**Kick-off: self-driving carrier with a lifting deck**

We are a start-up, and three pilot customers are waiting for units. They move trays and small racks between workstations in light assembly halls, and their people now push trolleys. We need an indoor mobile robot base whose top deck lifts. The first units must be with users this year, and changes will follow. Plan for 50 a year.

**Work**
- Payload 100 kg. Its centre may lie up to 250 mm ahead of or behind the deck's centre.
- Travel at 1.4 m/s, on slopes up to 3%.
- At a station the load rests on side ledges 700 mm apart. The robot drives in between them, lifts the load off and later sets it down. The ledges are set for a deck surface at 600 mm that rises 60 mm, at 60 mm/s.
- One eight-hour shift on a charge, at 130 W average. It recharges unattended at a dock that we will build to suit.

**Fit**
- No longer than 750 mm, and able to turn round inside a 1 m circle.
- No heavier than 120 kg, for the customers' tail lifts.
- Load modules bolt on at two places, each with four M6 on a 50 mm square. The squares are 244 mm apart, 103 mm ahead of the deck's centre.

**Surroundings**
- Dry halls with people on foot. Floors have hollows of 3 mm and door sills of 5 mm.
- ISO 3691-4 applies. Blind corners leave 2 m to stop in from full speed. A stop control must be in reach from every side, and nothing may trap fingers.
- A dead robot must be movable by hand. One person must be able to take the battery out.

**Money**
- Aim for €12,000 in parts and assembly per unit. Keep tooling small, as we expect to revise it.

Processes and suppliers are open.

## Design

**What the halls ask**

I size for 210 kg all told: 100 kg of load and up to 110 kg of robot. On a 3% slope at 0.5 m/s², with 2% rolling resistance, that takes 105 + 62 + 41 = 208 N. The ledges allow 700 mm of width. The 1 m circle bites harder, because it counts the corners of whatever bumper I add. I settle on a frame 580 wide and 680 long.

To turn on the spot I put two driven wheels on the centre line, steered by their difference in speed, with casters at the corners. Two casters at one end would be cheaper, but a load 250 mm toward the other end would tip the robot. With four, the casters' worst contact is 248 mm from the centre. A load of 1,000 N at 250 mm then overturns with 2 N m. A robot taken at only 90 kg, to be safe, with its centre of mass about 20 mm behind the axle, restores about 201 N m.

Six wheels on a rigid frame lose their drive in the first hollow, so either the casters or the drive wheels must be sprung. Sprung casters would let the deck sink under load at the ledges. I spring the drive wheels and let the casters carry the rest. Each wheel hangs on a milled 6061 arm, 145 mm ahead of its pivot, with a 58 N/mm spring at 75 mm. Fitted 9 mm short, the spring gives 58 × 9 × 75/145 = 270 N at the tyre, and the arm's weight brings that to about 310 N. Both tyres together take 620 × 0.248 = 154 N m off the 201, which leaves 201 − 2 − 154 = 45 N m with the load at its rear limit. On a frame 70 mm shorter only 1 N m would be left, and the front casters would lift as soon as the robot speeds up or climbs. A 3 mm hollow takes off at most 47 N. The wheel can rise 10 mm and drop 8.

Each wheel needs 208 × 0.09/2 = 9.4 N m. A 0.64 N m servo motor through a 20:1 planetary gearbox gives 0.64 × 20 × 0.9 = 11.5 N m. At 3,000 rpm a 180 mm wheel runs at 1.41 m/s. The gearbox's output bearings are rated for 1,000 N, and the tyre presses with 460 N at full rise.

**Seeing all round from inside the body**

Ranging heads on the outside corners would catch knocks. Instead I split the body into two tiers with a gap of about 45 mm between them, open on all sides. One head looks out at the front and one at the rear. The upper tier stands on four short columns, which lie behind each head's forward half-circle.

Two certified safety scanners would take a large share of €12,000. I use small ranging heads for navigation and make one safety-rated camera the forward guard, with its field down to the floor. Pressure-sensitive edges cross both ends, and each side has a stop button. Nothing rated looks low to the rear, so the drivers' safely limited speed holds reversing and docking to 0.07 m/s. From that speed a laden robot stops down a slope in about 4 mm. The edge gives 8 mm, which leaves about 0.05 s for reaction, to be tested.

**Lifting 100 kg off centre**

Load and deck weigh about 1,160 N. Four corner screws joined by a belt would carry an eccentric load directly, but they mean four sets of screws and bearings, and a belt that skips tilts the deck. I use one 16 × 5 ball screw in the middle and let guides take the moment. A third motor of the same type drives it through 22 and 66 teeth. At 2,000 N the motor gives 2,000 × 0.005/(2π × 3) = 0.53 N m before losses, within its 0.64. The rise of 60 mm/s needs 2,160 rpm. Its brake holds 0.64 × 3 × 2π/0.005 = 2,400 N without power.

Plain pillars are the cheap guide. At friction 0.2 and 250 mm of offset they need 2 × 0.2 × 250 = 100 mm of bush just to avoid jamming, and the tier has 124 mm of height for them. That is too little margin for a dusty hall. I take four size 20 profile rails, each in a long block rated for 350 N m at rest. I estimate that the rated load at 250 mm asks 90 N m of the nearest one, and 135 over a floor joint.

The nut pushes a tubular ram, and the deck's platen only rests on it through a spherical washer. So the screw takes thrust alone, and the drive can't pull the deck down onto a hand. Angle skirts close the opening when the deck is up. A pressure strip on the top rails stops the descent, which is limited to 20 mm/s. Cups under the upper floor keep fingers in the gap away from the moving legs.

**Made fifty at a time, and changed often**

A welded frame needs a jig, and every revision needs a new one. I build on 30 mm slotted 6063 profile: 34 sawn lengths with bought brackets and slot nuts, so a panel or bracket can move without new holes in the frame. Weight rules out steel plates. At the same thickness they add 29 kg for the deck and middle plate alone, which takes the robot past 120 kg.

- **Plates and panels:** laser-cut. The base plate, upper floor, platen and deck are then drilled in jigs. The deck is 9.53 mm 6061, the base plate and upper floor 7.94 mm, and the panels 1.9 mm 5052. Edges that a hand meets get a 0.3 mm chamfer.
- **Brackets:** cut and bent from 3.04 mm 5052, with one inside radius throughout.
- **Arms, clevises, guide legs and risers:** milled 6061. Each guide seat is cut in the same set-up as the ends that must be square to it.
- **Hubs, ram, bearing housing, spring seats and pivot pins:** turned. The two lift gears are hobbed from C45.
- **Cable ducts and leg guards:** printed in PA12, which needs no tool.
- **Edge caps:** moulded in EPDM. This is the only mould I allow, because they must fold. The edges' rubber noses are cut from extruded profile, which needs a die unless a stock section fits.

Motors, gearboxes, casters, ball screw, rails, battery, drivers and sensors are bought.

**Power, leads and hands inside**

Eight hours at 130 W is 1,040 Wh. A 25.6 V, 50 Ah lithium iron phosphate pack holds 1,280 Wh. It weighs 12 kg and slides out rearward on a tray. All its leads end in one blind-mate plug, so none is undone by hand. A catch stops it while its weight is still over the base plate.

The lift motor stays on the frame, so no cable travels with the deck. Two ducts take the leads across the gap, and slit rubber plugs in them hold the cables. The wheel motors' leads rise in loops for the arms' swing.

For a dead robot, a switch releases the wheel brakes. If the pack is flat, a jack screw beside each drive wheel lifts it off the floor, and the robot rolls on its casters.

The lower frame is built first: base plate, safety edges, casters, drive units, battery bay and middle plate. The upper tier is built and wired on a bench, then lowered on and held by four M8 screws from above. The deck and panels close it. For service, four screws free the deck, plus a module's eight, and five free the lower rear panel with no cable attached.

**Against the brief**

- **Payload 100 kg at 250 mm:** met by calculation for tipping at rest, screw and guides. With the load at its rear limit the 45 N m left at rest bear only a gentle start or climb. Beyond that the front casters lift, and it leans back on its springs. How hard it may start is to be worked out and tested.
- **Speed 1.4 m/s, 3% slope:** met forward with the load near the centre. Downhill with the load far forward the guards allow for the weaker grip (see stopping), and uphill with the load far back its grip is to be tested. Reverse is limited to 0.07 m/s.
- **Deck at 600 mm, 60 mm rise at 60 mm/s:** met. Modules sit on the deck itself. Steel mounting blocks would stand 15 mm above it with their screws, and a flat load would rest on these alone and could tip off.
- **Width between ledges:** met, 630 mm over the stop buttons.
- **Length:** met, 740 mm over the edge caps.
- **Turning circle:** met, 2 × √(292² + 370²) = 943 mm.
- **Mass:** about 104 kg by estimate, without the leads. With them it may come nearer 110, still under 120, so the first unit gets weighed.
- **Shift:** met with a new pack, with 240 Wh spare. Once ageing leaves it less than 1,040 Wh, 81% of new, the shift is missed and the pack must be replaced. Three contacts at the rear charge the pack unattended, to be tested with the dock.
- **Module mounts:** met. Each pattern's holes lead through the deck to threads in the platen, and a module goes on with its own screws.
- **3 mm hollows:** met by calculation. The sprung drive must still be tested in motion.
- **5 mm sills:** missed at a creep. With the load centred the two leading casters need about 415 N, and the tyres push with about 314 N at friction 0.6. The robot must take sills with a run, to be tested laden. Whether a run carries it over with the load at its front limit has to be worked out first; if not, the casters need larger wheels. Stopped against one, it can't start over it and must back off first.
- **Stopping in 2 m:** 1.4²/(2 × 0.6) = 1.63 m plus reaction, to be tested. With the load at its front limit, the tyres of a frame 70 mm shorter would grip for only about 1.0 m/s², and for about 0.7 down a 3% slope. The longer frame grips better, but the robot can't tell where the load sits, so I set the guards for 0.6. The camera guards 2 m from its lens, which sits about 45 mm behind the front edge, so 0.2 s is left for reaction, to be tested too. The response times of camera, safety controller and drivers have to be added up before release.
- **ISO 3691-4 and finger safety:** missed at the ledges. Guards that keep hands from between load, deck and ledges have to be worked out with the stations, and the model has none. The rest is to be assessed and tested. The ranging heads are not rated guards, and the edges protect only at 0.07 m/s. Nothing rated watches the corners as the robot turns on the spot, so a safe turning speed or side guards must be settled too.
- **Stop control on every side:** met, four buttons.
- **Moving it dead, taking out the battery:** provided for. The lower rear panel and a retainer come off first for the battery, and the lower side panels for the jack screws, all with a tool. With its steel tray the pack is about 14 kg for one person to lift, to be tried. Pushing the laden robot on the level takes about 41 N plus the gearboxes' drag, which is to be measured.
- **€12,000:** not costed. Sawn profile, laser-cut plate, one motor type, a single mould and unrated ranging heads serve it. Parts and assembly still have to be priced.
- **First units this year:** not shown. Suppliers must be asked for lead times, also for the mould and any die.

design.py (build123d, millimetres) builds the pieces and their assembly, and ends with product, the parts list, where each made piece names the folder of its shop programs. Its other words: bodies: what moves as one, the first standing still; joins: how the copies of a body hold; joints: a tree, each at 0 in the pose drawn; stops: copies that meet at the end of a range; couples: gears, screws, belts and cables; rolls: how it runs on the floor; springs: their two ends; cables: drawn only; order: each copy with the way it comes from, and how far; show: about six seconds of the product at work; along: threaded on before the wire is fixed; carries: the load of its use; yearly: how many are made in a year; spec: the ratings, loads, sizes and flows of such a product; drives: what moves each axis; tools: tool points with their payload; unit: two parts of one bought reducer or screw. Part 1 of 4:

FILE: design.py
"""Lifting top deck mobile robot base: two tiers of slotted profile on four castors and two sprung drive wheels, with a ball screw under the deck.
The front faces -y; the origin lies on the floor between the drive wheels."""

import math

from build123d import *


# Stock sheet and plate
SKIN, SHEET, MID_T, PLATE, DECK_T, PLATEN_T = 1.9, 3.04, 4.76, 7.94, 9.53, 12.7
CLEAR = {3: 3.4, 4: 4.5, 5: 5.5, 6: 6.6, 8: 9, 10: 11}
PITCH = {3: 0.5, 4: 0.7, 5: 0.8, 6: 1, 8: 1.25, 10: 1.5}
LEAD_IN, KEY_GRIP, BUSH_GRIP, TYRE_GRIP, DOWEL_GRIP, DOWEL_PLAY = 0.5, 0.02, 0.04, 0.6, 0.02, 0.07
EDGE_BREAK = 0.3  # chamfer on the cut edges of panels, plates and posts

# Frame: 30 x 30 profile with 8 mm slots
PROFILE, PROFILE_R, CORNER_R, CORE_D = 30, 2, 20, 6.8
SLOT_W, SLOT_LIP, SLOT_ROOM, SLOT_SIDE, SLOT_FLOOR, SLOT_DEPTH = 8.2, 2.2, 16.5, 5, 8.5, 9
CORNER_VOID, CORNER_VOIDS, POST_WALL, POST_VOID_R = 4.2, 23.2, 2, 1.5
HALF = PROFILE / 2
END_RAIL, SIDE_RAIL = 520, 620
INNER_X, INNER_Y = END_RAIL / 2, SIDE_RAIL / 2
RAIL_X, RAIL_Y = INNER_X + HALF, INNER_Y + HALF
FRAME_X, FRAME_Y = INNER_X + PROFILE, INNER_Y + PROFILE
BRACKET, BRACKET_W, BRACKET_T, BRACKET_HOLE = 28, 20, 4.5, 18
COLUMN_X, COLUMN_Y = 170, 200
LIFT_RAIL_X, LIFT_RAIL = 70, 2 * COLUMN_Y - PROFILE

# Heights
GROUND, LOWER_TOP, UPPER_BOTTOM, UPPER_TOP, DECK_TOP = 30, 363, 413, 583, 600
BASE_RAIL_Z, MID_RAIL_Z, FLOOR_RAIL_Z, TOP_RAIL_Z = 110, LOWER_TOP - HALF, UPPER_BOTTOM + HALF, UPPER_TOP - HALF
BASE_UNDER, FLOOR_UNDER, DECK_UNDER = BASE_RAIL_Z + HALF, FLOOR_RAIL_Z + HALF, DECK_TOP - DECK_T
BASE_TOP, MID_TOP, FLOOR_TOP = BASE_UNDER + PLATE, LOWER_TOP + MID_T, FLOOR_UNDER + PLATE
COLUMN = UPPER_BOTTOM - MID_TOP
POST_SEAM = 1  # the middle plate lies on the rails, and a dark seam shows between it and the long posts
LOWER_POST = LOWER_TOP - POST_SEAM - GROUND

# Panels
END_PANEL, SIDE_PANEL, PANEL_R, PANEL_SCREW = END_RAIL, SIDE_RAIL, 1.5, 15
LOWER_END_Z, LOWER_SIDE_Z, UPPER_Z = (72, 369), (31, 369), (413, 583)
WING = [(220, 291), (164, 257), (138, 257), (103, 222)]
WINDOW_T, WINDOW_LAP, TAPE_W, TAPE_T = 3, 10, 8, 0.8
LAMP_X, LAMP_SLOT_L, LAMP_SLOT_W, LAMP_FACE, LED, LED_T, LEDS, LED_PITCH = 180, 90, 4.5, 1.6, 5, 1.5, 5, 16.7
STOP_X, STOP_Z, STOP_HOLE = 215, 540, 16.2
ANTENNA_X, ANTENNA_Z, ANTENNA_HOLE, BOND_Z = 126, 514, 6.5, 494
SMA_D, SMA_PITCH = 6.35, 0.706  # 1/4-36 UNS
RESET_X = -150
SERVICE_X, SERVICE_Y, SERVICE_Z, SERVICE_W, SERVICE_TIP, SERVICE_TAB, SERVICE_HOLES, SERVICE_ROOM = 205, FRAME_Y - 0.5, 230, 130, 32, 26, 110, 2
ISOLATOR_Z, ISOLATOR_HOLE, ISOLATOR_WINDOW, ISOLATOR_BACK, ISOLATOR_STUDS, ISOLATOR_STUD = 245, 22.3, 36, 30, 24, 10
RELEASE_Z, RELEASE_WINDOW = 195, 26
CHARGE_PITCH, CHARGE_SCREWS, CHARGE_HOLE = 30, 104, 20
LUG_T, LUG_D, PILOT_LUG_T, PILOT_LUG_D, LUG_REACH, LUG_L, M6_NUT = 1.5, 8, 0.8, 5.5, 13, 16, 5.2
CHARGE_BLOCK, CONTACT_D, CONTACT_T, CONTACT_STUD, CONTACT_THREAD = (40, 120, 12), 22, 4, 26, 17
CONTACT_NECK_D, CONTACT_NECK, CONTACT_GRIP = 9, 6, 0.08
MID_SCREWS = (-222, -74, 74, 222)

# Deck
BAND_T, BAND_H = 2, 16
DECK_SCREW_X, DECK_SCREW_Y, SINK_D, DECK_BORE_X, DECK_BORE_Y, DECK_BORE_D, DECK_BORE = 240, 250, 9, 235, 248, 12, 6.2
MOUNT_HOLES, MOUNT_X, MOUNT_Y = 50, 122, -103  # load modules sit on the deck and are screwed to the platen
SKIRT_FLANGE, SKIRT_LEG, SKIRT_T, SKIRT_INSET = 25.4, 76.2, 3.175, 5
PINCH_W, PINCH_H, PINCH_INSET = 7.5, 6, 1

# Safety edges
EDGE_L, EDGE_H, EDGE_RAIL_D, EDGE_WEB, EDGE_WALL, EDGE_MOUTH = 2 * FRAME_X, 38, 11, 5, 3, 26
EDGE_Y, EDGE_Z, EDGE_D, EDGE_R = FRAME_Y + 2, 51, 26.5, 11
CAP_L, CAP_WALL, CAP_END = 32, 1.5, 2
CAP_KNOCKOUTS, CAP_KNOCKOUT = [(6, -6, 11), (4, 5, 4), (4, 13, 5), (5, 11, 11)], 0.8  # lead knock-outs in the end face: diameter, x, y; depth
RUBBER_L, EDGE_RUBBER, EDGE_FOOT, EDGE_RIB, EDGE_ARCH, EDGE_NECK, EDGE_SLIT = EDGE_L - 20, 2, 2.5, (4, 1), 1.5, 2, 3.6
STRIP, STRIP_GAP = (14, 4, EDGE_L - 4), 0.3
EDGE_SCREWS, EDGE_LEAD_X, BEAM_TAB = (-240, -144, -48, 48, 144, 240), 110, 28
STAY, STAY_HOLES = (50.8, 25.4, 58), 30

# Drive units
TRACK, WHEEL_D, WHEEL_W, HUB_D, TYRE_EDGE = 480, 180, 30, 160, 2
AXLE_Z = WHEEL_D / 2
HUB_BOSS_D, HUB_BOSS, HUB_BORE_L, HUB_DISH_D, HUB_WINDOWS, HUB_WINDOW_D, HUB_WINDOW_R = 28, 10, 31, 140, 6, 36, 47
SHAFT_D, SHAFT_L, KEY, KEY_L, KEY_SEAT, KEYWAY = 14, 30, 5, 20, 3, 9.3
WASHER_D = 26
MOTOR, MOTOR_FLANGE, MOTOR_L, BRAKE_L, ENCODER_L, MOTOR_PILOT, MOTOR_CIRCLE, MOTOR_PLUG = 60, 7, 62, 25, 18, 50, 70, 45
GEARBOX_D, GEARBOX_L, GEARBOX_PILOT, GEARBOX_CIRCLE, GEARBOX_NOSE, GEARBOX_RATIO = 60, 90, 40, 52, 5, 20
HUB_X = TRACK / 2 - WHEEL_W / 2 - HUB_BOSS
GEARBOX_X = HUB_X - GEARBOX_NOSE
# Each drive wheel hangs on a sprung arm. Its pivot lies low and far back, so that driving and braking change the wheel's load by only 0.3 of their force
ARM_T, ARM_STEP, ARM_WEB, ARM_BOSS, ARM_POCKET, ARM_BLEND, ARM_R = 25, 12, 8, 76, 61, 8, 3
ARM_NOSE, NOSE_Y, ARM_BACK_Z, ARM_TAIL, ARM_TAIL_R = 19, -90, 66, 14, 12
ARM_X = GEARBOX_X + ARM_WEB - ARM_STEP - ARM_T / 2
PIVOT_Y, PIVOT_Z, BUMP, DROOP = 145, 45, 4, 3  # the wheel rises 10 mm and drops 8
# The spring, 58 N/mm, is fitted 9 mm short: with the arm's own weight it presses its tyre down with 310 N, and 15 N more for each mm that the wheel rises.
SPRING_Y, SPRING_D, SPRING_WIRE, SPRING_COILS, SPRING_FREE = 70, 33, 5, 5, 62
SEAT_T, SEAT_H, SEAT_SPIGOT, SEAT_THREAD = 3, 10, 22, 13
SPRING_L = BASE_UNDER - ARM_BACK_Z - 2 * SEAT_T
BUFFER_D, BUFFER_H, BUFFER_Y = 15, 9.5, -80
JACK_Y, JACK_L, JACK_UP, JACK_HOLE, JACK_KNOB_D, JACK_KNOB = -58, 100, 19, 15, 32, 20
DROOP_RING_T, DROOP_RING_BORE, DROOP_GAP, WIDE_WASHER = 3, 5.5, 11, (25, 6.4, 1.5)
PIN_D, PIN_PLAY, PIN_L, CLIP_D, CLIP_T, CLIP_GROOVE = 12, 0.03, 60, 10, 1.2, 1.3
BUSH_D, BUSH_L, BUSH_FLANGE_D, BUSH_FLANGE = 14, 11, 20, 1
CLEVIS, CLEVIS_SLOT, CLEVIS_BRIDGE, CLEVIS_HOLES, CLEVIS_THREAD = (50.8, 44.45, BASE_UNDER - GROUND), 27.4, 52, (38, 28), 14
DOWEL_D, DOWEL_L, DOWEL_SEAT = 5, 16, 10

# Casters: all four are bolted to the base plate, as far out as they can swing inside the posts
CASTER_X, CASTER_Y, CASTER_H, CASTER_D, CASTER_W, CASTER_TRAIL = 205, 273, 100, 75, 25, 25
CASTER_PLATE, CASTER_PLATE_T, CASTER_HOLES, SPACER_BORE = 69.85, 3, 50, 40
SPACER_H = BASE_UNDER - CASTER_H

# Lift
STROKE, SCREW_D, SCREW_LEAD, SCREW_L, JOURNAL_D = 60, 16, 5, 119, 12
BEARING_D, BEARING_W, BEARING_SUNK, BEARING_PLAY = 32, 10, 6, 0.15  # 7201, back to back
HOUSING_D, HOUSING_PILOT, HOUSING_SPIGOT, HOUSING_CIRCLE, HOUSING_THROAT = 68, 40, 9, 54, 26
HOUSING_TURN = 22.5  # the cap's screws stand between the ball nut's, whose heads land on the cap as the ram's lower stop
HOUSING_H = 2 * BEARING_W - BEARING_SUNK + BEARING_PLAY
SCREW_Z = FLOOR_TOP - BEARING_SUNK + 2 * BEARING_W
SPACER_RING_D, SPACER_RING_L, LOCK_THREAD_L, GEAR_KEY, GEAR_KEY_L, GEAR_KEY_SEAT, GEAR_KEYWAY = 17, 7, 8.5, 4, 12, 2.5, 7.8
MODULE, GEAR_TEETH, PINION_TEETH, GEAR_W, PINION_W, BACKLASH, PINION_HUB_D, PINION_HUB = 1.5, 66, 22, 14, 16, 0.1, 28, 8
GEAR_DROP = 2 * BEARING_W + SPACER_RING_L + GEAR_W
LIFT_MOTOR_Y = MODULE * (GEAR_TEETH + PINION_TEETH) / 2
NUT_Z, NUT_D, NUT_L, NUT_FLANGE_D, NUT_FLATS, NUT_FLANGE, NUT_CIRCLE = 480, 28, 42, 48, 40, 10, 38  # SFU1605, DIN 69051 form B
PLATEN_UNDER = DECK_UNDER - PLATEN_T
BALL_WASHER_D, BALL_WASHER_BORE, BALL_WASHER_H, BALL_R, BALL_SEAT_BORE, BALL_PAIR_H = 44, 25, 8.2, 32, 28, 13.5  # DIN 6319 C and D, M24
SEAT_RECESS_D, SEAT_RECESS, YOKE_L, YOKE_SINK_D, YOKE_HOLE, YOKE_PIN_X, YOKE_PIN_D, YOKE_PIN_L = 46, 1.5, 96, 11.4, 12, 35, 10, 95
YOKE_Z = PLATEN_UNDER + SEAT_RECESS - BALL_PAIR_H - MID_T
RAM_L, RAM_BORE, RAM_PILOT, RAM_SPIGOT, RAM_THREAD = YOKE_Z - NUT_Z - NUT_FLANGE, 20, 24.8, 9, 14
PLATEN_PAD, PLATEN_WAIST, PLATEN_TIP, PLATEN_R, PLATEN_WAY = 72, (46, 44), (170, 246, 236, 264), 10, 15
# Each arm of the platen has a leg with a profile rail (HGR20T), which runs in a long block (HGH20HA) on a riser. Their x runs outward from the block's back.
# A block bears 350 N m at rest. The rated load asks 90 N m of it at 250 mm from the centre, 135 over a floor joint, and 180 at the deck's corner.
GUIDE_X, GUIDE_Y, GUIDE_L, GUIDE_HEIGHT, GUIDE_PLAY, RAIL_SEAT_PLAY, BLOCK_SEAT_PLAY = 178, 240, 164, 30, 0.02, 0.05, 0.2
GUIDE_RAIL, GUIDE_WAIST, GUIDE_RAIL_HOLES, GUIDE_RAIL_THREAD = (17.5, 20), (6, 2.5), (14, 74, 134), 10
GUIDE_BLOCK, GUIDE_BLOCK_BODY, GUIDE_BLOCK_HOLES, GUIDE_BLOCK_THREAD = (25.4, 44, 92), 65, (32, 50), 6
LEG, LEG_SEAT, LEG_GRIP, LEG_BORE, LEG_SCREW_X, LEG_SCREWS, LEG_THREAD, LEG_SINK_D = (22, 38), 3, 12, 11, 39.5, 21, 20, 18.4
LEG_FOOT_T, LEG_FOOT_TIP, LEG_FOOT_SCREW_X, LEG_FOOT_SCREWS, LEG_FOOT_THREAD, LEG_ROOM = 6.35, (4, 16), 37, 22, 12, 2.5
LEG_X, GUIDE_FOOT = GUIDE_HEIGHT - LEG_SEAT, PLATEN_UNDER - GUIDE_L
LEG_WAY, LEG_WAY_R = (LEG_X + LEG[0] - LEG_FOOT_TIP[0] + 2 * LEG_ROOM, LEG[1] + 2 * LEG_ROOM), 4
LEG_WAY_X = GUIDE_X + (LEG_FOOT_TIP[0] + LEG_X + LEG[0]) / 2
GUARD_DEPTH, GUARD_WALL, GUARD_FLANGE, GUARD_EAR, GUARD_HOLES, GUARD_PEG_D, GUARD_PEG_L, GUARD_PEG_PITCH = 38, 2, 3, 14, 76, 4, 4, 32
DECK_PAD, DECK_PAD_IN = (20, 24, 3), 10
RISER, RISER_SEAT, RISER_GRIP, RISER_BORE, RISER_HOLES, RISER_THREAD = (25, 50), 2, 15, 10, 30, 20
RISER_H, RISER_X = PLATEN_UNDER - DECK_PAD[2] - FLOOR_TOP, (RISER_SEAT - RISER[0]) / 2
STOP_PIN_D, STOP_PIN_L, STOP_PIN_SEAT = 8, 24, 14
STOP_PIN_Z, GUIDE_BLOCK_Z = GUIDE_FOOT + STROKE + STOP_PIN_D / 2 - FLOOR_TOP, RISER_H - GUIDE_BLOCK[2] / 2
COVER_W, COVER_L, COVER_SCREW_Y = 170, 368, 120

# Battery
BATTERY, BATTERY_Y, BATTERY_SCREW_X, BATTERY_SCREW_Z = (260, 190, 180), 157, 100, 22
BATTERY_GRIP, BATTERY_GRIP_Z, BATTERY_WINDOW = (25, 110, 32), 125, (200, 130)
HANDLE, HANDLE_HOLES, HANDLE_Z, HANDLE_FOOT = (140, 20, 40), 120, 60, 6
TRAY_W, TRAY_LIP, TRAY_BACK, TRAY_PLAY, TRAY_NOSE, TRAY_OUT = 298, 32, 75, 0.3, (10, 4), 140
PACK_PLAY = 2  # the pack is screwed to the tray's rear lip alone, and stands this far from the front one
TRAY_Y = BATTERY_Y - PACK_PLAY / 2
SLIDE, SLIDE_Y, SLIDE_REBATE, SLIDE_HOLES, SLIDE_FLARE, SLIDE_MOUTH, SLIDE_RAMP = (25.4, 244, 12.7), 180, 13, 130, 5, 45, 3
SLIDE_X = TRAY_W / 2 + TRAY_PLAY + SLIDE[0] / 2 - SLIDE_REBATE
LATCH_X, LATCH_Y, LATCH_PIN, LATCH_SLOT = TRAY_W / 2 - 6.5, 225, 4, 6
RETAINER_LEG, RETAINER_T, RETAINER_L, RETAINER_HOLES = 19.05, 3.175, 120, 80
# All the pack's leads end in one plug on the front stop. The pack slides onto it, guide pins first, and draws out with no lead on it.
BATTERY_PLUG, BATTERY_PLUG_Z, BATTERY_PLUG_HOLES, BATTERY_PLUG_DROP, BATTERY_PLUG_THREAD = (110, 26, 22), 91, 70, 25, 6
BATTERY_NOSE, BATTERY_NOSE_PLAY, BATTERY_PIN, BATTERY_PINS, BATTERY_CONTACT = (106, 18, 12), 0.5, (6, 16), 94, (6, 10)

# Sensors and electrics
SCANNER, SCANNER_Y, SCANNER_Z, SCANNER_HOLES, SCANNER_HOLE, SCANNER_BRACKET_W, SCANNER_BRACKET_HOLES, SCANNER_PLUGS = 50, 277, 331, 40, 52, 96, 76, 16
CAMERA, CAMERA_Z, CAMERA_HOLES, CAMERA_THREAD, CAMERA_BRACKET_W, CAMERA_BRACKET_HOLES, SENSOR_THREAD = (80, 70, 77), 268, 45, 8, 70, 44, 5
DUCT_X, DUCT_Y, DUCT_D, DUCT_BORE, DUCT_L, DUCT_HOLES, DUCT_FLANGE = 222, 20, 34, 28, 92, 48, 3
FAN, FAN_T, FAN_GUARD_T, FAN_HOLES, FAN_X, FAN_Y, VENT_W, VENT_L, VENT_PITCH = 60, 15, 1, 50, 115, 244, 7, 42, 15
DUCT_WAYS, DUCT_CIRCLE, DUCT_PLUG_T, DUCT_PLUG_GRIP, DUCT_SLIT = (6, 5, 6, 4, 6, 3), 17, 4, 0.8, 0.5
INLET_X, STOP_LEAD_X, LAMP_LEAD_X, LAMP_LEAD_Y, LEAD_HOLE, EDGE_LEAD_Y, EDGE_WAYS = -100, 145, 135, 264, 12, 262, [(-162, -262), (150, 50)]
RING, RING_WINDOW, RING_WALL, RING_Z = (18, 20, 10), (24, 44), 3, 97
LOWER_RING_X, LOWER_RING_Y, UPPER_RING_X, UPPER_RING_Y = 205, -86, 50, -75
FOOT_T, FOOT, PLUG = 3, 12, (14, 10, 8)
DRIVER, FUSE_BLOCK, CONTACTOR, IMU = (106, 76, 35), (186, 44, 30), (46, 46, 58), (30, 30, 16)
JUNCTION, SHUNT, PRECHARGE = (120, 56, 30), (100, 50, 35), (70, 22, 16)
COMPUTER, RADIO, SOUNDER = (120, 110, 52), (80, 56, 26), (40, 40, 24)
SAFETY, CONVERTER, END_CLAMP, DIN_L, DIN_W, DIN_H, DIN_HOLES = (68, 96, 62), (36, 90, 56), (9.5, 45, 32), 140, 35, 7.5, 120  # rail: EN 60715, 35 x 7.5
LEFT_DRIVER_AT, RIGHT_DRIVER_AT, FUSE_AT, IMU_AT = (-105, -92), (105, -92), (0, -168), (0, -85)
CONTACTORS_AT, JUNCTION_AT, SHUNT_AT, PRECHARGE_AT = [(-55, -235), (55, -235)], (202, -180), (-202, -175), (140, -278)
COMPUTER_AT, LIFT_DRIVER_AT, RADIO_AT, SOUNDER_AT, DIN_AT = (-140, 115), (140, 115), (100, -224), (-40, -240), (150, -95)
BOARD, BOARD_HOLES, BOARD_AT, STANDOFF = (120, 90, 1.6), (110, 80), (-150, -95), 8
BOARD_PLUGS = {"supply": (-40, 38), "converter": (-20, 38), "safety": (16, 38), "data": (38, 38),
               "left fan": (-40, -38), "right fan": (-20, -38), "sounder": (13, -38), "left lamp": (27, -38), "right lamp": (41, -38)}
BOARD_R, BOARD_HOLE = 3, 3.2

BASE = (Align.CENTER, Align.CENTER, Align.MIN)
CUT = Mode.SUBTRACT
X, Y, Z = Vector(1, 0, 0), Vector(0, 1, 0), Vector(0, 0, 1)
SIDES = (-1, 1)


# Patterns and features

def grid(dx, dy, x=0, y=0):
    """The four corners of a rectangle about (x, y)."""
    return [(x + i * dx / 2, y + j * dy / 2) for i in SIDES for j in SIDES]


def pair(dx, x=0, y=0):
    return [(x + i * dx / 2, y) for i in SIDES]


def circle_of(d, count=4, start=45, x=0, y=0):
    turns = [math.radians(start + k * 360 / count) for k in range(count)]
    return [(x + d / 2 * math.cos(t), y + d / 2 * math.sin(t)) for t in turns]


def disc(d, z0, z1, points=((0, 0),), mode=Mode.ADD):
    with Locations(*[(x, y, z0) for x, y in points]):
        Cylinder(d / 2, z1 - z0, align=BASE, mode=mode)


def slab(length, width, z0, z1, points=((0, 0),), mode=Mode.ADD):
    with Locations(*[(x, y, z0) for x, y in points]):
        Box(length, width, z1 - z0, align=BASE, mode=mode)


def holes(d, points):
    with Locations(*points):
        Hole(d / 2)


def tapped(m, points, face, depth, way=-1):
    """Blind threads from the face at that height, drilled three pitches deeper."""
    disc(m, *sorted((face, face + way * depth)), points, CUT)
    disc(m - PITCH[m], *sorted((face, face + way * (depth + 3 * PITCH[m]))), points, CUT)


def outline(points, plane=Plane.XY):
    with BuildSketch(plane) as sketch:
        with BuildLine():
            Polyline(*points, close=True)
        make_face()
    return sketch.sketch


def spun(points):
    """Half section for a revolve about z, from (diameter, z)."""
    return outline([(d / 2, z) for d, z in points], Plane.XZ)


def sleeve(d, bore, z0, z1, c=LEAD_IN):
    """Half section of a ring with all four edges chamfered."""
    return [(bore + 2 * c, z0), (d - 2 * c, z0), (d, z0 + c), (d, z1 - c), (d - 2 * c, z1), (bore + 2 * c, z1), (bore, z1 - c), (bore, z0 + c)]


def folded(line):
    """Edge view of a bent 3.04 sheet from its middle line in x and z; the inside radius is one thickness."""
    with BuildSketch(Plane.XZ) as sketch:
        with BuildLine():
            FilletPolyline(*line, radius=1.5 * SHEET)
            offset(amount=SHEET / 2, kind=Kind.INTERSECTION)
        make_face()
        for end, before in ((line[0], line[1]), (line[-1], line[-2])):
            way = (Vector(end) - Vector(before)).normalized()
            with Locations(Vector(end) + way * SHEET / 2):
                Rectangle(SHEET, SHEET, mode=CUT)
    return sketch.sketch


def break_edges(part):
    """Chamfers the outline and the openings on both faces of a plate, or at both ends of a post."""
    chamfer(part.faces().filter_by(Plane.XY).edges(), EDGE_BREAK)


def key_seat(width, length, floor, z):
    """Round-ended seat for a DIN 6885 key, open toward +x."""
    with BuildSketch(Plane.YZ.offset(floor)) as sketch:
        with Locations((0, z)):
            SlotOverall(length, width, rotation=90)
    return sketch.sketch


def keyway(width, reach, z0, z1):
    slab(reach, width, z0, z1, [(reach / 2, 0)], CUT)


# Frame

def slot_points():
    """One T-slot as (across, depth)."""
    half = [(SLOT_W / 2, 0), (SLOT_W / 2, SLOT_LIP), (SLOT_ROOM / 2, SLOT_LIP), (SLOT_ROOM / 2, SLOT_SIDE), (SLOT_FLOOR / 2, SLOT_DEPTH)]
    return half + [(-across, depth) for across, depth in reversed(half)]


def rail_section():
    with BuildSketch() as sketch:
        RectangleRounded(PROFILE, PROFILE, PROFILE_R)
        with PolarLocations(HALF, 4):
            add(outline([(-depth, across) for across, depth in slot_points()]), mode=CUT)
        Circle(CORE_D / 2, mode=CUT)
        with Locations(*grid(CORNER_VOIDS, CORNER_VOIDS)):
            Circle(CORNER_VOID / 2, mode=CUT)
    return sketch.sketch


def post_void():
    """The chamber behind a post's round face; it leaves one wall there, behind the slots and round the core."""
    centre, back = HALF - CORNER_R, SLOT_DEPTH + POST_WALL - HALF
    with BuildSketch() as sketch:
        with Locations((centre, centre)):
            Circle(CORNER_R - POST_WALL)
        with Locations((back, back)):
            Rectangle(PROFILE, PROFILE, align=Align.MIN, mode=Mode.INTERSECT)
        Circle(HALF - SLOT_DEPTH, mode=CUT)
        fillet(sketch.vertices().filter_by(lambda v: min(v.X, v.Y) < back + 0.01), POST_VOID_R)
    return sketch.sketch


def post_section():
    with BuildSketch() as sketch:
        Rectangle(PROFILE, PROFILE)
        fillet(sketch.vertices().sort_by(Axis((0, 0, 0), X + Y))[-1], CORNER_R)
        with PolarLocations(HALF, 2, start_angle=180, angular_range=180):
            add(outline([(-depth, across) for across, depth in slot_points()]), mode=CUT)
        Circle(CORE_D / 2, mode=CUT)
        with Locations(*grid(CORNER_VOIDS, CORNER_VOIDS)[:3]):
            Circle(CORNER_VOID / 2, mode=CUT)
        add(post_void(), mode=CUT)
    return sketch.sketch


def length_of(section, length):
    with BuildPart() as part:
        extrude(section, length / 2, both=True)
    return part.part


def post(length):
    with BuildPart() as part:
        extrude(post_section(), length / 2, both=True)
        break_edges(part)
    return part.part


def make_lower_post():
    return post(LOWER_POST)


def make_upper_post():
    return post(UPPER_TOP - UPPER_BOTTOM)


def make_end_rail():
    return length_of(rail_section(), END_RAIL)


def make_side_rail():
    return length_of(rail_section(), SIDE_RAIL)


def make_lift_rail():
    return length_of(rail_section(), LIFT_RAIL)


def make_cross_rail():
    """Its two holes pass the column screws, the lamp leads or the pinch strip's lead."""
    with BuildPart() as part:
        extrude(rail_section(), END_RAIL / 2, both=True)
        with Locations(*[Plane.YZ.location * Pos(0, s * COLUMN_X) for s in SIDES]):
            Hole(CLEAR[8] / 2)
    return part.part


def make_column():
    with BuildPart() as part:
        extrude(rail_section(), COLUMN / 2, both=True)
        holes(CLEAR[8], [(0, 0)])
    return part.part


# Plates

def foot_holes(size, at, turned=False):
    """The two screws of a flanged electric unit."""
    reach = size[0] + FOOT
    return [(at[0], at[1] + s * reach / 2) for s in SIDES] if turned else pair(reach, *at)


TRAY_L = BATTERY[1] + PACK_PLAY + 2 * SHEET
SLIDE_SCREWS = [(SLIDE_REBATE / 2, s * SLIDE_HOLES / 2) for s in SIDES]
RETAINER_Y = [TRAY_Y + s * (TRAY_L / 2 + TRAY_PLAY) for s in SIDES]
RETAINER_HOLE = 12
BASE_SCREWS = grid(390, 2 * RAIL_Y) + grid(2 * RAIL_X, 400) + grid(2 * RAIL_X, 220)
BASE_UNITS = [("Servo driver", DRIVER, LEFT_DRIVER_AT, False), ("Servo driver", DRIVER, RIGHT_DRIVER_AT, False), ("Fuse block", FUSE_BLOCK, FUSE_AT, False),
              ("Inertial unit", IMU, IMU_AT, False), *[("Contactor", CONTACTOR, at, False) for at in CONTACTORS_AT], ("Precharge resistor", PRECHARGE, PRECHARGE_AT, False),
              ("Shunt regulator", SHUNT, SHUNT_AT, True), ("Junction box", JUNCTION, JUNCTION_AT, True), *[("Cable ring", RING, at, True) for at in pair(2 * LOWER_RING_X, 0, LOWER_RING_Y)]]
CLEVIS_SCREWS = [p for s in SIDES for p in grid(*CLEVIS_HOLES, s * ARM_X, PIVOT_Y)]
CLEVIS_DOWELS = [p for s in SIDES for p in pair(CLEVIS_HOLES[0], s * ARM_X, PIVOT_Y)]
BASE_TAPS = {
    6: [p for at in grid(2 * CASTER_X, 2 * CASTER_Y) for p in grid(CASTER_HOLES, CASTER_HOLES, *at)] + [p for y in (BUFFER_Y, JACK_Y, SPRING_Y) for p in pair(2 * ARM_X, 0, y)],
    5: [(s * (SLIDE_X + x), SLIDE_Y + y) for s in SIDES for x, y in SLIDE_SCREWS]
       + [p for s, y in zip(SIDES, RETAINER_Y) for p in pair(RETAINER_HOLES, 0, y + s * RETAINER_HOLE)],
    4: [p for _, *unit in BASE_UNITS for p in foot_holes(*unit)]}
DECK_SCREWS = grid(2 * DECK_BORE_X, 2 * DECK_BORE_Y)
RISER_SCREWS = [(x, y + s * RISER_HOLES / 2) for x, y in grid(2 * (GUIDE_X + RISER_X), 2 * GUIDE_Y) for s in SIDES]
PLATEN_SCREWS = [(x, y + s * LEG_SCREWS / 2) for x, y in grid(2 * (GUIDE_X + LEG_SCREW_X), 2 * GUIDE_Y) for s in SIDES]
FLOOR_SCREWS = grid(2 * (GUIDE_X + RISER_X), 2 * RAIL_Y) + grid(2 * RAIL_X, 400) + grid(2 * LIFT_RAIL_X, 50)
FLOOR_UNITS = [("Computer", COMPUTER, COMPUTER_AT, True), ("Servo driver", DRIVER, LIFT_DRIVER_AT, True), ("Radio", RADIO, RADIO_AT, False), ("Sounder", SOUNDER, SOUNDER_AT, False),
               *[("Cable ring", RING, at, False) for at in pair(2 * UPPER_RING_X, 0, UPPER_RING_Y)]]
FANS, LAMP_WAYS = pair(2 * FAN_X, 0, FAN_Y), pair(2 * LAMP_LEAD_X, 0, -LAMP_LEAD_Y)
FAN_SCREWS = [(x + k * FAN_HOLES / 2, y + k * FAN_HOLES / 2) for x, y in FANS for k in SIDES]
DUCTS = pair(2 * DUCT_X, 0, DUCT_Y)
DUCT_SCREWS = [(x, y + s * DUCT_HOLES / 2) for x, y in DUCTS for s in SIDES]
BOARD_SCREWS = [(k * BOARD_HOLES[0] / 2, s * BOARD_HOLES[1] / 2) for k in (-1, 0, 1) for s in SIDES]
BOARD_POSTS = [(BOARD_AT[0] + x, BOARD_AT[1] + y) for x, y in BOARD_SCREWS]
LEG_WAYS = grid(2 * LEG_WAY_X, 2 * GUIDE_Y)
GUARD_SCREWS = [p for way in LEG_WAYS for p in pair(GUARD_HOLES, *way)]
GUARD_PEG_HOLES = [p for s in SIDES for p in grid(2 * LEG_WAY_X + GUARD_HOLES, GUARD_PEG_PITCH, 0, s * GUIDE_Y)]
HOUSING_SCREWS = circle_of(HOUSING_CIRCLE, start=HOUSING_TURN)
FLOOR_TAPS = {
    5: HOUSING_SCREWS + circle_of(MOTOR_CIRCLE, y=LIFT_MOTOR_Y),
    4: [p for _, *unit in FLOOR_UNITS for p in foot_holes(*unit)] + FAN_SCREWS + DUCT_SCREWS + GUARD_SCREWS + pair(DIN_HOLES, *DIN_AT),
    3: BOARD_POSTS}
MID_PLATE_SCREWS = [(x, s * RAIL_Y) for s in SIDES for x in MID_SCREWS] + [(s * RAIL_X, y) for s in SIDES for y in MID_SCREWS]
COLUMNS = grid(2 * COLUMN_X, 2 * COLUMN_Y)
SKIRT_SCREWS = [(k * DECK_SCREW_X, s * RAIL_Y) for s in SIDES for k in (-1, 0, 1)] + [(s * RAIL_X, k * DECK_SCREW_Y) for s in SIDES for k in (-1, 0, 1)]
MOUNT_SCREWS = [p for s in SIDES for p in grid(MOUNT_HOLES, MOUNT_HOLES, s * MOUNT_X, MOUNT_Y)]


def notched_plate():
    """A plate that lies on the bottom rails of a tier, notched round the posts and their brackets."""
    gap = 1
    with BuildSketch() as sketch:
        Rectangle(2 * (FRAME_X - gap), 2 * (FRAME_Y - gap))
        with Locations(*grid(2 * FRAME_X, 2 * FRAME_Y)):
            Rectangle(2 * (PROFILE + gap), 2 * (PROFILE + BRACKET + gap), mode=CUT)
            Rectangle(2 * (PROFILE + BRACKET + gap), 2 * (PROFILE + gap), mode=CUT)
    return sketch.sketch


def make_base_plate():
    bridge, well = 11, 5
    with BuildPart() as part:
        with BuildSketch():
            add(notched_plate())
            with Locations(*pair(TRACK)):
                RectangleRounded(WHEEL_W + 2 * well, WHEEL_D + well, well, mode=CUT)
            with Locations(*pair(TRACK / 2 + bridge)):
                RectangleRounded(TRACK / 2 - bridge, ARM_BOSS, well, mode=CUT)
            with Locations(*pair(TRACK / 2 + ARM_X - ARM_T)):
                RectangleRounded(TRACK / 2 - ARM_X + ARM_T, ARM_BOSS + 2 * well, well, mode=CUT)
            with Locations((0, BATTERY_Y)):
                RectangleRounded(*BATTERY_WINDOW, 4 * well, mode=CUT)
        extrude(amount=PLATE)
        break_edges(part)
        holes(LEAD_HOLE, EDGE_WAYS)
        holes(CLEAR[6], BASE_SCREWS + CLEVIS_SCREWS)
        holes(DOWEL_D + DOWEL_PLAY, CLEVIS_DOWELS)
        for m, points in BASE_TAPS.items():
            holes(m, points)
    return part.part


def make_middle_plate():
    with BuildPart() as part:
        with BuildSketch():
            RectangleRounded(2 * FRAME_X, 2 * FRAME_Y, CORNER_R)
        extrude(amount=MID_T)
        holes(SCANNER_HOLE, [(0, s * SCANNER_Y) for s in SIDES])
        holes(DUCT_D + 2, DUCTS)
        break_edges(part)
        holes(CLEAR[6], MID_PLATE_SCREWS)
        holes(CLEAR[8], COLUMNS)
    return part.part


def make_upper_floor():
    with BuildPart() as part:
        with BuildSketch():
            add(notched_plate())
            with Locations(*FANS, (INLET_X, -FAN_Y)):
                with GridLocations(VENT_PITCH, 0, 3, 1):
                    SlotOverall(VENT_L, VENT_W, rotation=90, mode=CUT)
            with Locations(*LEG_WAYS):
                RectangleRounded(*LEG_WAY, LEG_WAY_R, mode=CUT)
        extrude(amount=PLATE)
        holes(HOUSING_PILOT, [(0, 0)])
        holes(MOTOR_PILOT, [(0, LIFT_MOTOR_Y)])
        holes(CLEAR[8], COLUMNS + RISER_SCREWS)
        holes(DUCT_D + 1, DUCTS)
        holes(LEAD_HOLE, LAMP_WAYS)
        holes(CLEAR[6], FLOOR_SCREWS)
        holes(CLEAR[4], GUARD_PEG_HOLES)
        for m, points in FLOOR_TAPS.items():
            holes(m, points)
    return part.part


def make_gear_cover():
    with BuildPart() as part:
        with BuildSketch():
            RectangleRounded(COVER_W, COVER_L, 3)
        extrude(amount=SKIN)
        holes(CLEAR[5], grid(2 * LIFT_RAIL_X, 2 * COVER_SCREW_Y))
    return part.part


# Panels: x across as seen from outside, y up from the lower edge, z outward

def panel_holes(width, heights):
    return [(x, z) for z in heights for x, _ in pair(width - 2 * PANEL_SCREW)]


LOWER_END_SCREWS = panel_holes(END_PANEL, (BASE_RAIL_Z, MID_RAIL_Z)) + [(0, MID_RAIL_Z)]
LOWER_SIDE_SCREWS = panel_holes(SIDE_PANEL, (BASE_RAIL_Z, MID_RAIL_Z))
UPPER_END_SCREWS = panel_holes(END_PANEL, (FLOOR_RAIL_Z, TOP_RAIL_Z))
UPPER_SIDE_SCREWS = panel_holes(SIDE_PANEL, (TOP_RAIL_Z,))
UPPER_SPARE_HOLES = [(0, FLOOR_RAIL_Z), (0, TOP_RAIL_Z)]


def panel(width, heights, openings, window=None):
    """openings: diameter -> places, with heights above the floor."""
    bottom, top = heights
    with BuildPart() as part:
        with BuildSketch():
            RectangleRounded(width, top - bottom, PANEL_R, align=(Align.CENTER, Align.MIN))
            if window:
                with Locations((0, -bottom)):
                    add(window, mode=CUT)
        extrude(amount=SKIN)
        break_edges(part)
        for d, points in openings.items():
            holes(d, [(x, z - bottom) for x, z in points])
    return part.part


def lamp_slots():
    with BuildSketch() as sketch:
        with Locations(*pair(2 * LAMP_X, 0, FLOOR_RAIL_Z)):
            SlotOverall(LAMP_SLOT_L, LAMP_SLOT_W)
    return sketch.sketch


def make_lower_front_panel():
    return panel(END_PANEL, LOWER_END_Z, {CLEAR[5]: LOWER_END_SCREWS}, outline(WING[::-1] + [(-x, z) for x, z in WING]))


def make_lower_rear_panel():
    """It lifts off over the isolator, the brake release and the charge block, which stay on the frame."""
    with BuildSketch() as window:
        with Locations((-SERVICE_X, SERVICE_Z)):
            RectangleRounded(CHARGE_BLOCK[0] + 2 * SERVICE_ROOM, CHARGE_BLOCK[1] + 2 * SERVICE_ROOM, 8)
        for d, z in ((ISOLATOR_WINDOW, ISOLATOR_Z), (RELEASE_WINDOW, RELEASE_Z)):
            with Locations((SERVICE_X, z)):
                Circle(d / 2)
    return panel(END_PANEL, LOWER_END_Z, {CLEAR[5]: LOWER_END_SCREWS}, window.sketch)


def make_lower_side_panel():
    return panel(SIDE_PANEL, LOWER_SIDE_Z, {CLEAR[5]: LOWER_SIDE_SCREWS + [(0, MID_RAIL_Z)]})


def make_upper_front_panel():
    return panel(END_PANEL, UPPER_Z, {CLEAR[5]: UPPER_END_SCREWS + UPPER_SPARE_HOLES + [(ANTENNA_X, BOND_Z)],
                                      STOP_HOLE: [(STOP_X, STOP_Z)], ANTENNA_HOLE: [(ANTENNA_X, ANTENNA_Z)]}, lamp_slots())


def make_upper_rear_panel():
    return panel(END_PANEL, UPPER_Z, {CLEAR[5]: UPPER_END_SCREWS + UPPER_SPARE_HOLES, STOP_HOLE: [(STOP_X, STOP_Z), (RESET_X, STOP_Z)]})


def make_upper_side_panel():
    return panel(SIDE_PANEL, UPPER_Z, {CLEAR[5]: panel_holes(SIDE_PANEL, (FLOOR_RAIL_Z, TOP_RAIL_Z)) + UPPER_SPARE_HOLES, STOP_HOLE: [(0, STOP_Z)]})


WINDOW_L, WINDOW_H = 2 * (WING[0][0] + WINDOW_LAP), WING[0][1] - WING[-1][1] + 2 * WINDOW_LAP


def make_wing_window():
    with BuildPart() as part:
        with BuildSketch():
            RectangleRounded(WINDOW_L, WINDOW_H, 5)
        extrude(amount=WINDOW_T)
    return part.part


def make_window_tape():
    with BuildPart() as part:
        with BuildSketch():
            RectangleRounded(WINDOW_L, WINDOW_H, 5)
            Rectangle(WINDOW_L - 2 * TAPE_W, WINDOW_H - 2 * TAPE_W, mode=CUT)
        extrude(amount=TAPE_T)
    return part.part


SERVICE_LINE = [(-SERVICE_TIP, -SHEET / 2), (INNER_X - SERVICE_X - SHEET / 2, -SHEET / 2), (INNER_X - SERVICE_X - SHEET / 2, -SERVICE_TAB)]
CONTACTS, CHARGE_BLOCK_SCREWS = [(0, k * CHARGE_PITCH) for k in (-1, 0, 1)], [(0, s * CHARGE_SCREWS / 2) for s in SIDES]  # minus, pilot and plus


def service_bracket(openings):
    """Its face (z = 0) stands just behind the rear panel; the tab is screwed to a corner post."""
    with BuildPart() as part:
        extrude(folded(SERVICE_LINE), SERVICE_W / 2, both=True)
        for d, points in openings.items():
            holes(d, points)
        with Locations(*[Plane.YZ.location * Pos(s * SERVICE_HOLES / 2, RAIL_Y - SERVICE_Y) for s in SIDES]):
            Hole(CLEAR[6] / 2)
    return part.part


def make_isolator_bracket():
    return service_bracket({ISOLATOR_HOLE: [(0, ISOLATOR_Z - SERVICE_Z)], STOP_HOLE: [(0, RELEASE_Z - SERVICE_Z)]})


def make_charge_bracket():
    return service_bracket({CHARGE_HOLE: CONTACTS, CLEAR[5]: CHARGE_BLOCK_SCREWS})


def make_charge_block():
    width, height, thick = CHARGE_BLOCK
    with BuildPart() as part:
        with BuildSketch():
            RectangleRounded(width, height, 6)
        extrude(amount=thick)
        with Locations(*[(x, y, thick) for x, y in CONTACTS]):
            CounterBoreHole(CLEAR[6] / 2, CONTACT_NECK_D / 2, CONTACT_NECK + 0.5)
        holes(5, CHARGE_BLOCK_SCREWS)
    return part.part


def contact_profile():
    """The neck is knurled and pressed into the block, so that it stands still while the lug's nuts are tightened."""
    c, neck = LEAD_IN, CONTACT_NECK_D + CONTACT_GRIP
    return [(0, -CONTACT_STUD), (6 - 3 * c, -CONTACT_STUD), (6, 1.5 * c - CONTACT_STUD), (6, -CONTACT_NECK), (neck - 2 * c, -CONTACT_NECK), (neck, c - CONTACT_NECK), (neck, 0),
            (CONTACT_D, 0), (CONTACT_D, CONTACT_T - 1), (CONTACT_D - 2, CONTACT_T), (0, CONTACT_T)]


def make_charge_contact():
    with BuildPart() as part:
        revolve(spun(contact_profile()), Axis.Z)
    return part.part


# Deck and lift

def make_deck():
    with BuildPart() as part:
        with BuildSketch():
            RectangleRounded(2 * FRAME_X, 2 * FRAME_Y, CORNER_R)
        extrude(amount=DECK_T)
        holes(CLEAR[6], MOUNT_SCREWS)
        break_edges(part)
        with Locations(*[(x, y, DECK_T) for x, y in DECK_SCREWS]):
            CounterBoreHole(CLEAR[6] / 2, DECK_BORE_D / 2, DECK_BORE)
        chamfer(part.edges(Select.LAST).group_by(Axis.Z)[-1], EDGE_BREAK)
        with Locations(*[(x, y, DECK_T) for x, y in SKIRT_SCREWS]):
            CounterSinkHole(CLEAR[4] / 2, SINK_D / 2, counter_sink_angle=90)
    return part.part


def make_deck_edge_band():
    with BuildPart() as part:
        with BuildSketch():
            RectangleRounded(2 * (FRAME_X + BAND_T), 2 * (FRAME_Y + BAND_T), CORNER_R + BAND_T)
            RectangleRounded(2 * FRAME_X, 2 * FRAME_Y, CORNER_R, mode=CUT)
        extrude(amount=BAND_H)
    return part.part


END_SKIRT, SIDE_SKIRT = 2 * (INNER_X - SKIRT_INSET) - 2, 2 * (INNER_Y - SKIRT_INSET) - 2
SKIRT_HOLE = HALF + SKIRT_INSET

def skirt(length, screw):
    """Finger guard: the flange (x) lies under the deck, the leg (y) hangs inside the top rail."""
    with BuildPart() as part:
        with BuildSketch():
            Rectangle(SKIRT_FLANGE, SKIRT_T, align=Align.MIN)
            Rectangle(SKIRT_T, SKIRT_LEG, align=Align.MIN)
        extrude(amount=length / 2, both=True)
        with Locations(*[Plane.XZ.location * Pos(SKIRT_HOLE, k * screw) for k in (-1, 0, 1)]):
            Hole(CLEAR[4] / 2)
    return part.part


def make_end_skirt():
    return skirt(END_SKIRT, DECK_SCREW_X)


def make_side_skirt():
    return skirt(SIDE_SKIRT, DECK_SCREW_Y)


YOKE_PINS = pair(2 * YOKE_PIN_X)


def make_platen():
    """A cross that ties the four legs together and takes the modules' screws; the column screws are driven through its arms."""
    (waist_x, waist_y), (tip_x0, tip_x1, tip_y0, tip_y1) = PLATEN_WAIST, PLATEN_TIP
    x, front, back = MOUNT_X + PLATEN_PAD / 2, MOUNT_Y - PLATEN_PAD / 2, MOUNT_Y + PLATEN_PAD / 2
    tip = [(tip_x1, tip_y0), (tip_x1, tip_y1), (tip_x0, tip_y1)]
    half = [*[(u, -v) for u, v in reversed(tip)], (x, front), (x, back), (x - PLATEN_PAD, back), (waist_x, -waist_y / 2), (waist_x, waist_y / 4), *tip]
    with BuildPart() as part:
        with BuildSketch() as sketch:
            add(outline([(0, -waist_y), *half, (0, waist_y), *[(-u, v) for u, v in reversed(half)]]))
            fillet(sketch.vertices(), PLATEN_R)
        extrude(amount=PLATEN_T)
        holes(BALL_SEAT_BORE, [(0, 0)])
        disc(SEAT_RECESS_D, 0, SEAT_RECESS, mode=CUT)
        holes(YOKE_PIN_D - DOWEL_GRIP, YOKE_PINS)
        with Locations(*[(x, y, PLATEN_T) for x, y in PLATEN_SCREWS]):
            CounterSinkHole(CLEAR[8] / 2, LEG_SINK_D / 2, counter_sink_angle=90)
        holes(PLATEN_WAY, COLUMNS)
        holes(6, MOUNT_SCREWS + DECK_SCREWS)
    return part.part


def make_ram_yoke():
    """Slides loosely on the platen's two pins, which keep the nut from turning and let the deck lift off the ram."""
    with BuildPart() as part:
        with BuildSketch():
            SlotOverall(YOKE_L, NUT_FLANGE_D + 10)
        extrude(amount=MID_T)
        holes(RAM_PILOT + 0.4, [(0, 0)])
        holes(YOKE_HOLE, YOKE_PINS)
        with Locations(*[(x, y, MID_T) for x, y in circle_of(NUT_CIRCLE)]):
            CounterSinkHole(CLEAR[5] / 2, YOKE_SINK_D / 2, counter_sink_angle=90)
    return part.part


NUT_SCREWS = [p for start in (-45, 0, 45) for p in circle_of(NUT_CIRCLE, 2, start)]


def ram_profile():
    c, pilot, top, seat = LEAD_IN, RAM_PILOT, RAM_L + RAM_SPIGOT, NUT_L - NUT_FLANGE + 2
    return [(NUT_D + 2 * c, 0), (NUT_FLANGE_D - 2 * c, 0), (NUT_FLANGE_D, c), (NUT_FLANGE_D, RAM_L - c), (NUT_FLANGE_D - 2 * c, RAM_L), (pilot, RAM_L),
            (pilot, top - c), (pilot - 2 * c, top), (RAM_BORE, top), (RAM_BORE, seat), (NUT_D, seat), (NUT_D, c)]


def make_ram():
    with BuildPart() as part:
        revolve(spun(ram_profile()), Axis.Z)
        tapped(5, NUT_SCREWS, 0, RAM_THREAD, 1)
        tapped(5, circle_of(NUT_CIRCLE), RAM_L, RAM_THREAD)
    return part.part


def housing_profile():
    c, pilot = LEAD_IN, HOUSING_PILOT - 0.04
    return [(HOUSING_THROAT, -HOUSING_SPIGOT), (pilot - 2 * c, -HOUSING_SPIGOT), (pilot, c - HOUSING_SPIGOT), (pilot, 0), (HOUSING_D - 2 * c, 0), (HOUSING_D, c),
            (HOUSING_D, HOUSING_H - c), (HOUSING_D - 2 * c, HOUSING_H), (BEARING_D + 2 * c, HOUSING_H), (BEARING_D, HOUSING_H - c), (BEARING_D, -BEARING_SUNK), (HOUSING_THROAT, -BEARING_SUNK)]


def make_bearing_housing():
    with BuildPart() as part:
        revolve(spun(housing_profile()), Axis.Z)
        holes(CLEAR[5], HOUSING_SCREWS)
    return part.part


def flat_ring(d, bore, thick):
    with BuildPart() as part:
        disc(d, 0, thick)
        holes(bore, [(0, 0)])
    return part.part


def make_bearing_cap():
    with BuildPart() as part:
        disc(HOUSING_D, 0, SHEET)
        holes(HOUSING_THROAT, [(0, 0)])
        holes(CLEAR[5], HOUSING_SCREWS)
    return part.part


def spacer_ring_profile():
    return sleeve(SPACER_RING_D, JOURNAL_D + 0.2, 0, SPACER_RING_L, 0.3)


def make_gear_spacer():
    with BuildPart() as part:
        revolve(spun(spacer_ring_profile()), Axis.Z)
    return part.part


def gear_section(teeth):
    """20 degree involute teeth, the first one on +x."""
    pitch, angle = MODULE * teeth / 2, math.radians(20)
    base, tip, root = pitch * math.cos(angle), pitch + MODULE, pitch - 1.25 * MODULE
    start = max(base, root)

    def flank(r, k, side):
        roll = math.acos(min(base / r, 1))
        turn = 2 * math.pi * k / teeth + side * ((math.pi / 2 - BACKLASH / MODULE) / teeth + math.tan(angle) - angle - math.tan(roll) + roll)
        return r * math.cos(turn), r * math.sin(turn)

    radii = [start + (tip - start) * f for f in (0, 0.15, 0.4, 0.7, 1)]
    with BuildSketch() as sketch:
        with BuildLine():
            for k in range(teeth):
                Spline(*[flank(r, k, -1) for r in radii])
                Line(flank(tip, k, -1), flank(tip, k, 1))
                Spline(*[flank(r, k, 1) for r in reversed(radii)])
                gap = [flank(root, k, 1), flank(root, k + 1, -1)]
                Polyline(*([flank(start, k, 1), *gap, flank(start, k + 1, -1)] if start > root else gap))
        make_face()
    return sketch.sketch


def make_lift_gear():
    with BuildPart() as part:
        extrude(gear_section(GEAR_TEETH), GEAR_W)
        revolve(spun([(0, 0), (JOURNAL_D + 2 * LEAD_IN, 0), (JOURNAL_D, LEAD_IN), (JOURNAL_D, GEAR_W - LEAD_IN), (JOURNAL_D + 2 * LEAD_IN, GEAR_W), (0, GEAR_W)]), Axis.Z, mode=CUT)
        keyway(GEAR_KEY, GEAR_KEYWAY, 0, GEAR_W)
    return part.part


def make_lift_pinion():
    top = PINION_W + PINION_HUB
    with BuildPart() as part:
        extrude(gear_section(PINION_TEETH), PINION_W)
        disc(PINION_HUB_D, PINION_W, top)
        revolve(spun([(0, 0), (SHAFT_D + 2 * LEAD_IN, 0), (SHAFT_D, LEAD_IN), (SHAFT_D, top - LEAD_IN), (SHAFT_D + 2 * LEAD_IN, top), (0, top)]), Axis.Z, mode=CUT)
        keyway(KEY, KEYWAY, 0, top)
        with Locations(Plane((0, 0, PINION_W + PINION_HUB / 2), z_dir=Y)):
            Cylinder(2, PINION_HUB_D, align=BASE, mode=CUT)
    return part.part


RISER_TAPS, LEG_TAPS, LEG_FOOT_TAPS = ([(x, s * pitch / 2) for s in SIDES] for x, pitch in ((RISER_X, RISER_HOLES), (LEG_SCREW_X, LEG_SCREWS), (LEG_FOOT_SCREW_X, LEG_FOOT_SCREWS)))


def make_guide_riser():
    """The block is screwed into its groove, square to one wall; the pin below it ends the deck's rise, and the deck's pad lands on its top."""
    depth, width = RISER
    with BuildPart() as part:
        slab(depth, width, 0, RISER_H, [(RISER_SEAT - depth / 2, 0)])
        slab(2 * RISER_SEAT, GUIDE_BLOCK[1] + BLOCK_SEAT_PLAY, 0, RISER_H, [(RISER_SEAT, 0)], CUT)
        with Locations(*[Plane((RISER_SEAT - depth, y, z), z_dir=-X) for y, z in grid(*GUIDE_BLOCK_HOLES, 0, GUIDE_BLOCK_Z)]):
            CounterBoreHole(CLEAR[5] / 2, RISER_BORE / 2, depth - RISER_SEAT - RISER_GRIP)
        with Locations(Plane((0, 0, STOP_PIN_Z), z_dir=X)):
            disc(STOP_PIN_D - DOWEL_GRIP, -STOP_PIN_SEAT - 1, 0, mode=CUT)
        tapped(8, RISER_TAPS, 0, RISER_THREAD, 1)
    return part.part


def make_guide_leg():
    """Hangs from the platen and backs the rail, which sits in its groove."""
    depth, width = LEG
    with BuildPart() as part:
        slab(depth, width, 0, GUIDE_L, [(LEG_X + depth / 2, 0)])
        slab(2 * LEG_SEAT, GUIDE_RAIL[1] + RAIL_SEAT_PLAY, 0, GUIDE_L, [(LEG_X, 0)], CUT)
        with Locations(*[Plane((LEG_X + depth, 0, z), z_dir=X) for z in GUIDE_RAIL_HOLES]):
            CounterBoreHole(CLEAR[6] / 2, LEG_BORE / 2, depth - LEG_SEAT - LEG_GRIP)
        tapped(8, LEG_TAPS, GUIDE_L, LEG_THREAD)
        tapped(5, LEG_FOOT_TAPS, 0, LEG_FOOT_THREAD, 1)
    return part.part


def make_leg_foot():
    """Its tongue reaches past the rail and meets the riser's pin at the top of the stroke; z points down."""
    tip, tongue = LEG_FOOT_TIP
    half = [(tip, -tongue / 2), (LEG_X, -LEG[1] / 2), (LEG_X + LEG[0], -LEG[1] / 2)]
    with BuildPart() as part:
        with BuildSketch() as sketch:
            add(outline(half + [(x, -y) for x, y in reversed(half)]))
            fillet(sketch.vertices(), 2)
        extrude(amount=LEG_FOOT_T)
        with Locations(*[(x, y, LEG_FOOT_T) for x, y in LEG_FOOT_TAPS]):
            CounterSinkHole(CLEAR[5] / 2, YOKE_SINK_D / 2, counter_sink_angle=90)
    return part.part


def make_leg_guard():
    """A cup under the upper floor that keeps fingers in the scanning gap out of a leg's opening. It hangs from z = 0, and ends above the scanners' windows; x runs outward."""
    length, width = (size + 2 * GUARD_WALL for size in LEG_WAY)
    with BuildPart() as part:
        with BuildSketch():
            RectangleRounded(length, width, LEG_WAY_R + GUARD_WALL)
        extrude(amount=-GUARD_DEPTH - GUARD_WALL)
        fillet(part.edges().group_by(Axis.Z)[0], GUARD_WALL)
        with BuildSketch():
            SlotCenterToCenter(GUARD_HOLES, GUARD_EAR)
            RectangleRounded((GUARD_HOLES + GUARD_EAR) / 2, width, LEG_WAY_R, align=(Align.MIN, Align.CENTER))
        extrude(amount=-GUARD_FLANGE)
        with BuildSketch():
            RectangleRounded(*LEG_WAY, LEG_WAY_R)
        extrude(amount=-GUARD_DEPTH, mode=CUT)
        disc(GUARD_PEG_D, 0, GUARD_PEG_L, [(GUARD_HOLES / 2, s * GUARD_PEG_PITCH / 2) for s in SIDES])
        chamfer(part.edges().group_by(Axis.Z)[-1], LEAD_IN)
        holes(CLEAR[4], pair(GUARD_HOLES))
    return part.part


def make_shaft_washer():
    return flat_ring(WASHER_D, CLEAR[5], SHEET)


def make_deck_stop_pad():
    with BuildPart() as part:
        with BuildSketch():
            RectangleRounded(*DECK_PAD[:2], 2)
        extrude(amount=DECK_PAD[2])
    return part.part


# Safety edges: x up, y outward from the back of the rail, z along

def edge_rail_points():
    h, lip = EDGE_H / 2, EDGE_RAIL_D - EDGE_WALL
    half = [(h, 0), (h, EDGE_RAIL_D), (EDGE_MOUTH / 2, EDGE_RAIL_D), (EDGE_MOUTH / 2, lip), (h - EDGE_WALL, lip), (h - EDGE_WALL, EDGE_WEB)]
    return half + [(-x, y) for x, y in reversed(half)]


def make_edge_rail():
    with BuildPart() as part:
        extrude(outline(edge_rail_points()), EDGE_L / 2, both=True)
        with Locations(*[Plane.XZ.location * Pos(0, z) for z in EDGE_SCREWS]):
            Hole(2.5)
        with Locations(Plane.XZ.location * Pos(0, EDGE_LEAD_X)):
            Hole(LEAD_HOLE / 2)
    return part.part


def nose(back, inset=0):
    """The rounded front of the safety edge, from y = back."""
    with BuildSketch() as sketch:
        with Locations((0, back)):
            Rectangle(EDGE_H - 2 * inset, EDGE_D - inset - back, align=(Align.CENTER, Align.MIN))
        fillet(sketch.vertices().group_by(Axis.Y)[-1], EDGE_R - inset)
    return sketch.sketch


STRIP_Y = EDGE_D - EDGE_RUBBER - EDGE_RIB[1] - STRIP_GAP - STRIP[1]


def edge_rubber_section():
    """The switch strip lies just behind the nose, on a thin arch. The arch backs it until it has switched, 2 mm in, and then folds into the rail's mouth for 8 mm more.
    The strip's lead lies in the slit of the foot, which is too narrow to let the hooks out of the rail."""
    play, lip, shelf, up = 0.3, EDGE_RAIL_D - EDGE_WALL, EDGE_RAIL_D + EDGE_RUBBER, (Align.CENTER, Align.MIN)
    neck, crown = EDGE_MOUTH / 2 - play, STRIP[0] / 2
    arch = [(neck, lip), (neck, shelf), (crown, STRIP_Y)]
    chamber = [(neck - EDGE_NECK, lip), (neck - EDGE_NECK, shelf), (crown - EDGE_ARCH / 2, STRIP_Y - EDGE_ARCH)]
    with BuildSketch() as sketch:
        add(nose(EDGE_RAIL_D))
        add(nose(shelf, EDGE_RUBBER), mode=CUT)
        with Locations((0, STRIP_Y + STRIP[1] + STRIP_GAP)):
            Rectangle(*EDGE_RIB, align=up)
        for half, mode in ((arch, Mode.ADD), (chamber, CUT)):
            add(outline(half + [(-x, y) for x, y in reversed(half)]), mode=mode)
        with Locations((0, lip - EDGE_FOOT)):
            Rectangle(EDGE_H - 2 * (EDGE_WALL + play), EDGE_FOOT, align=up)
            Rectangle(EDGE_SLIT, EDGE_FOOT, align=up, mode=CUT)
    return sketch.sketch


def make_edge_rubber():
    return length_of(edge_rubber_section(), RUBBER_L)
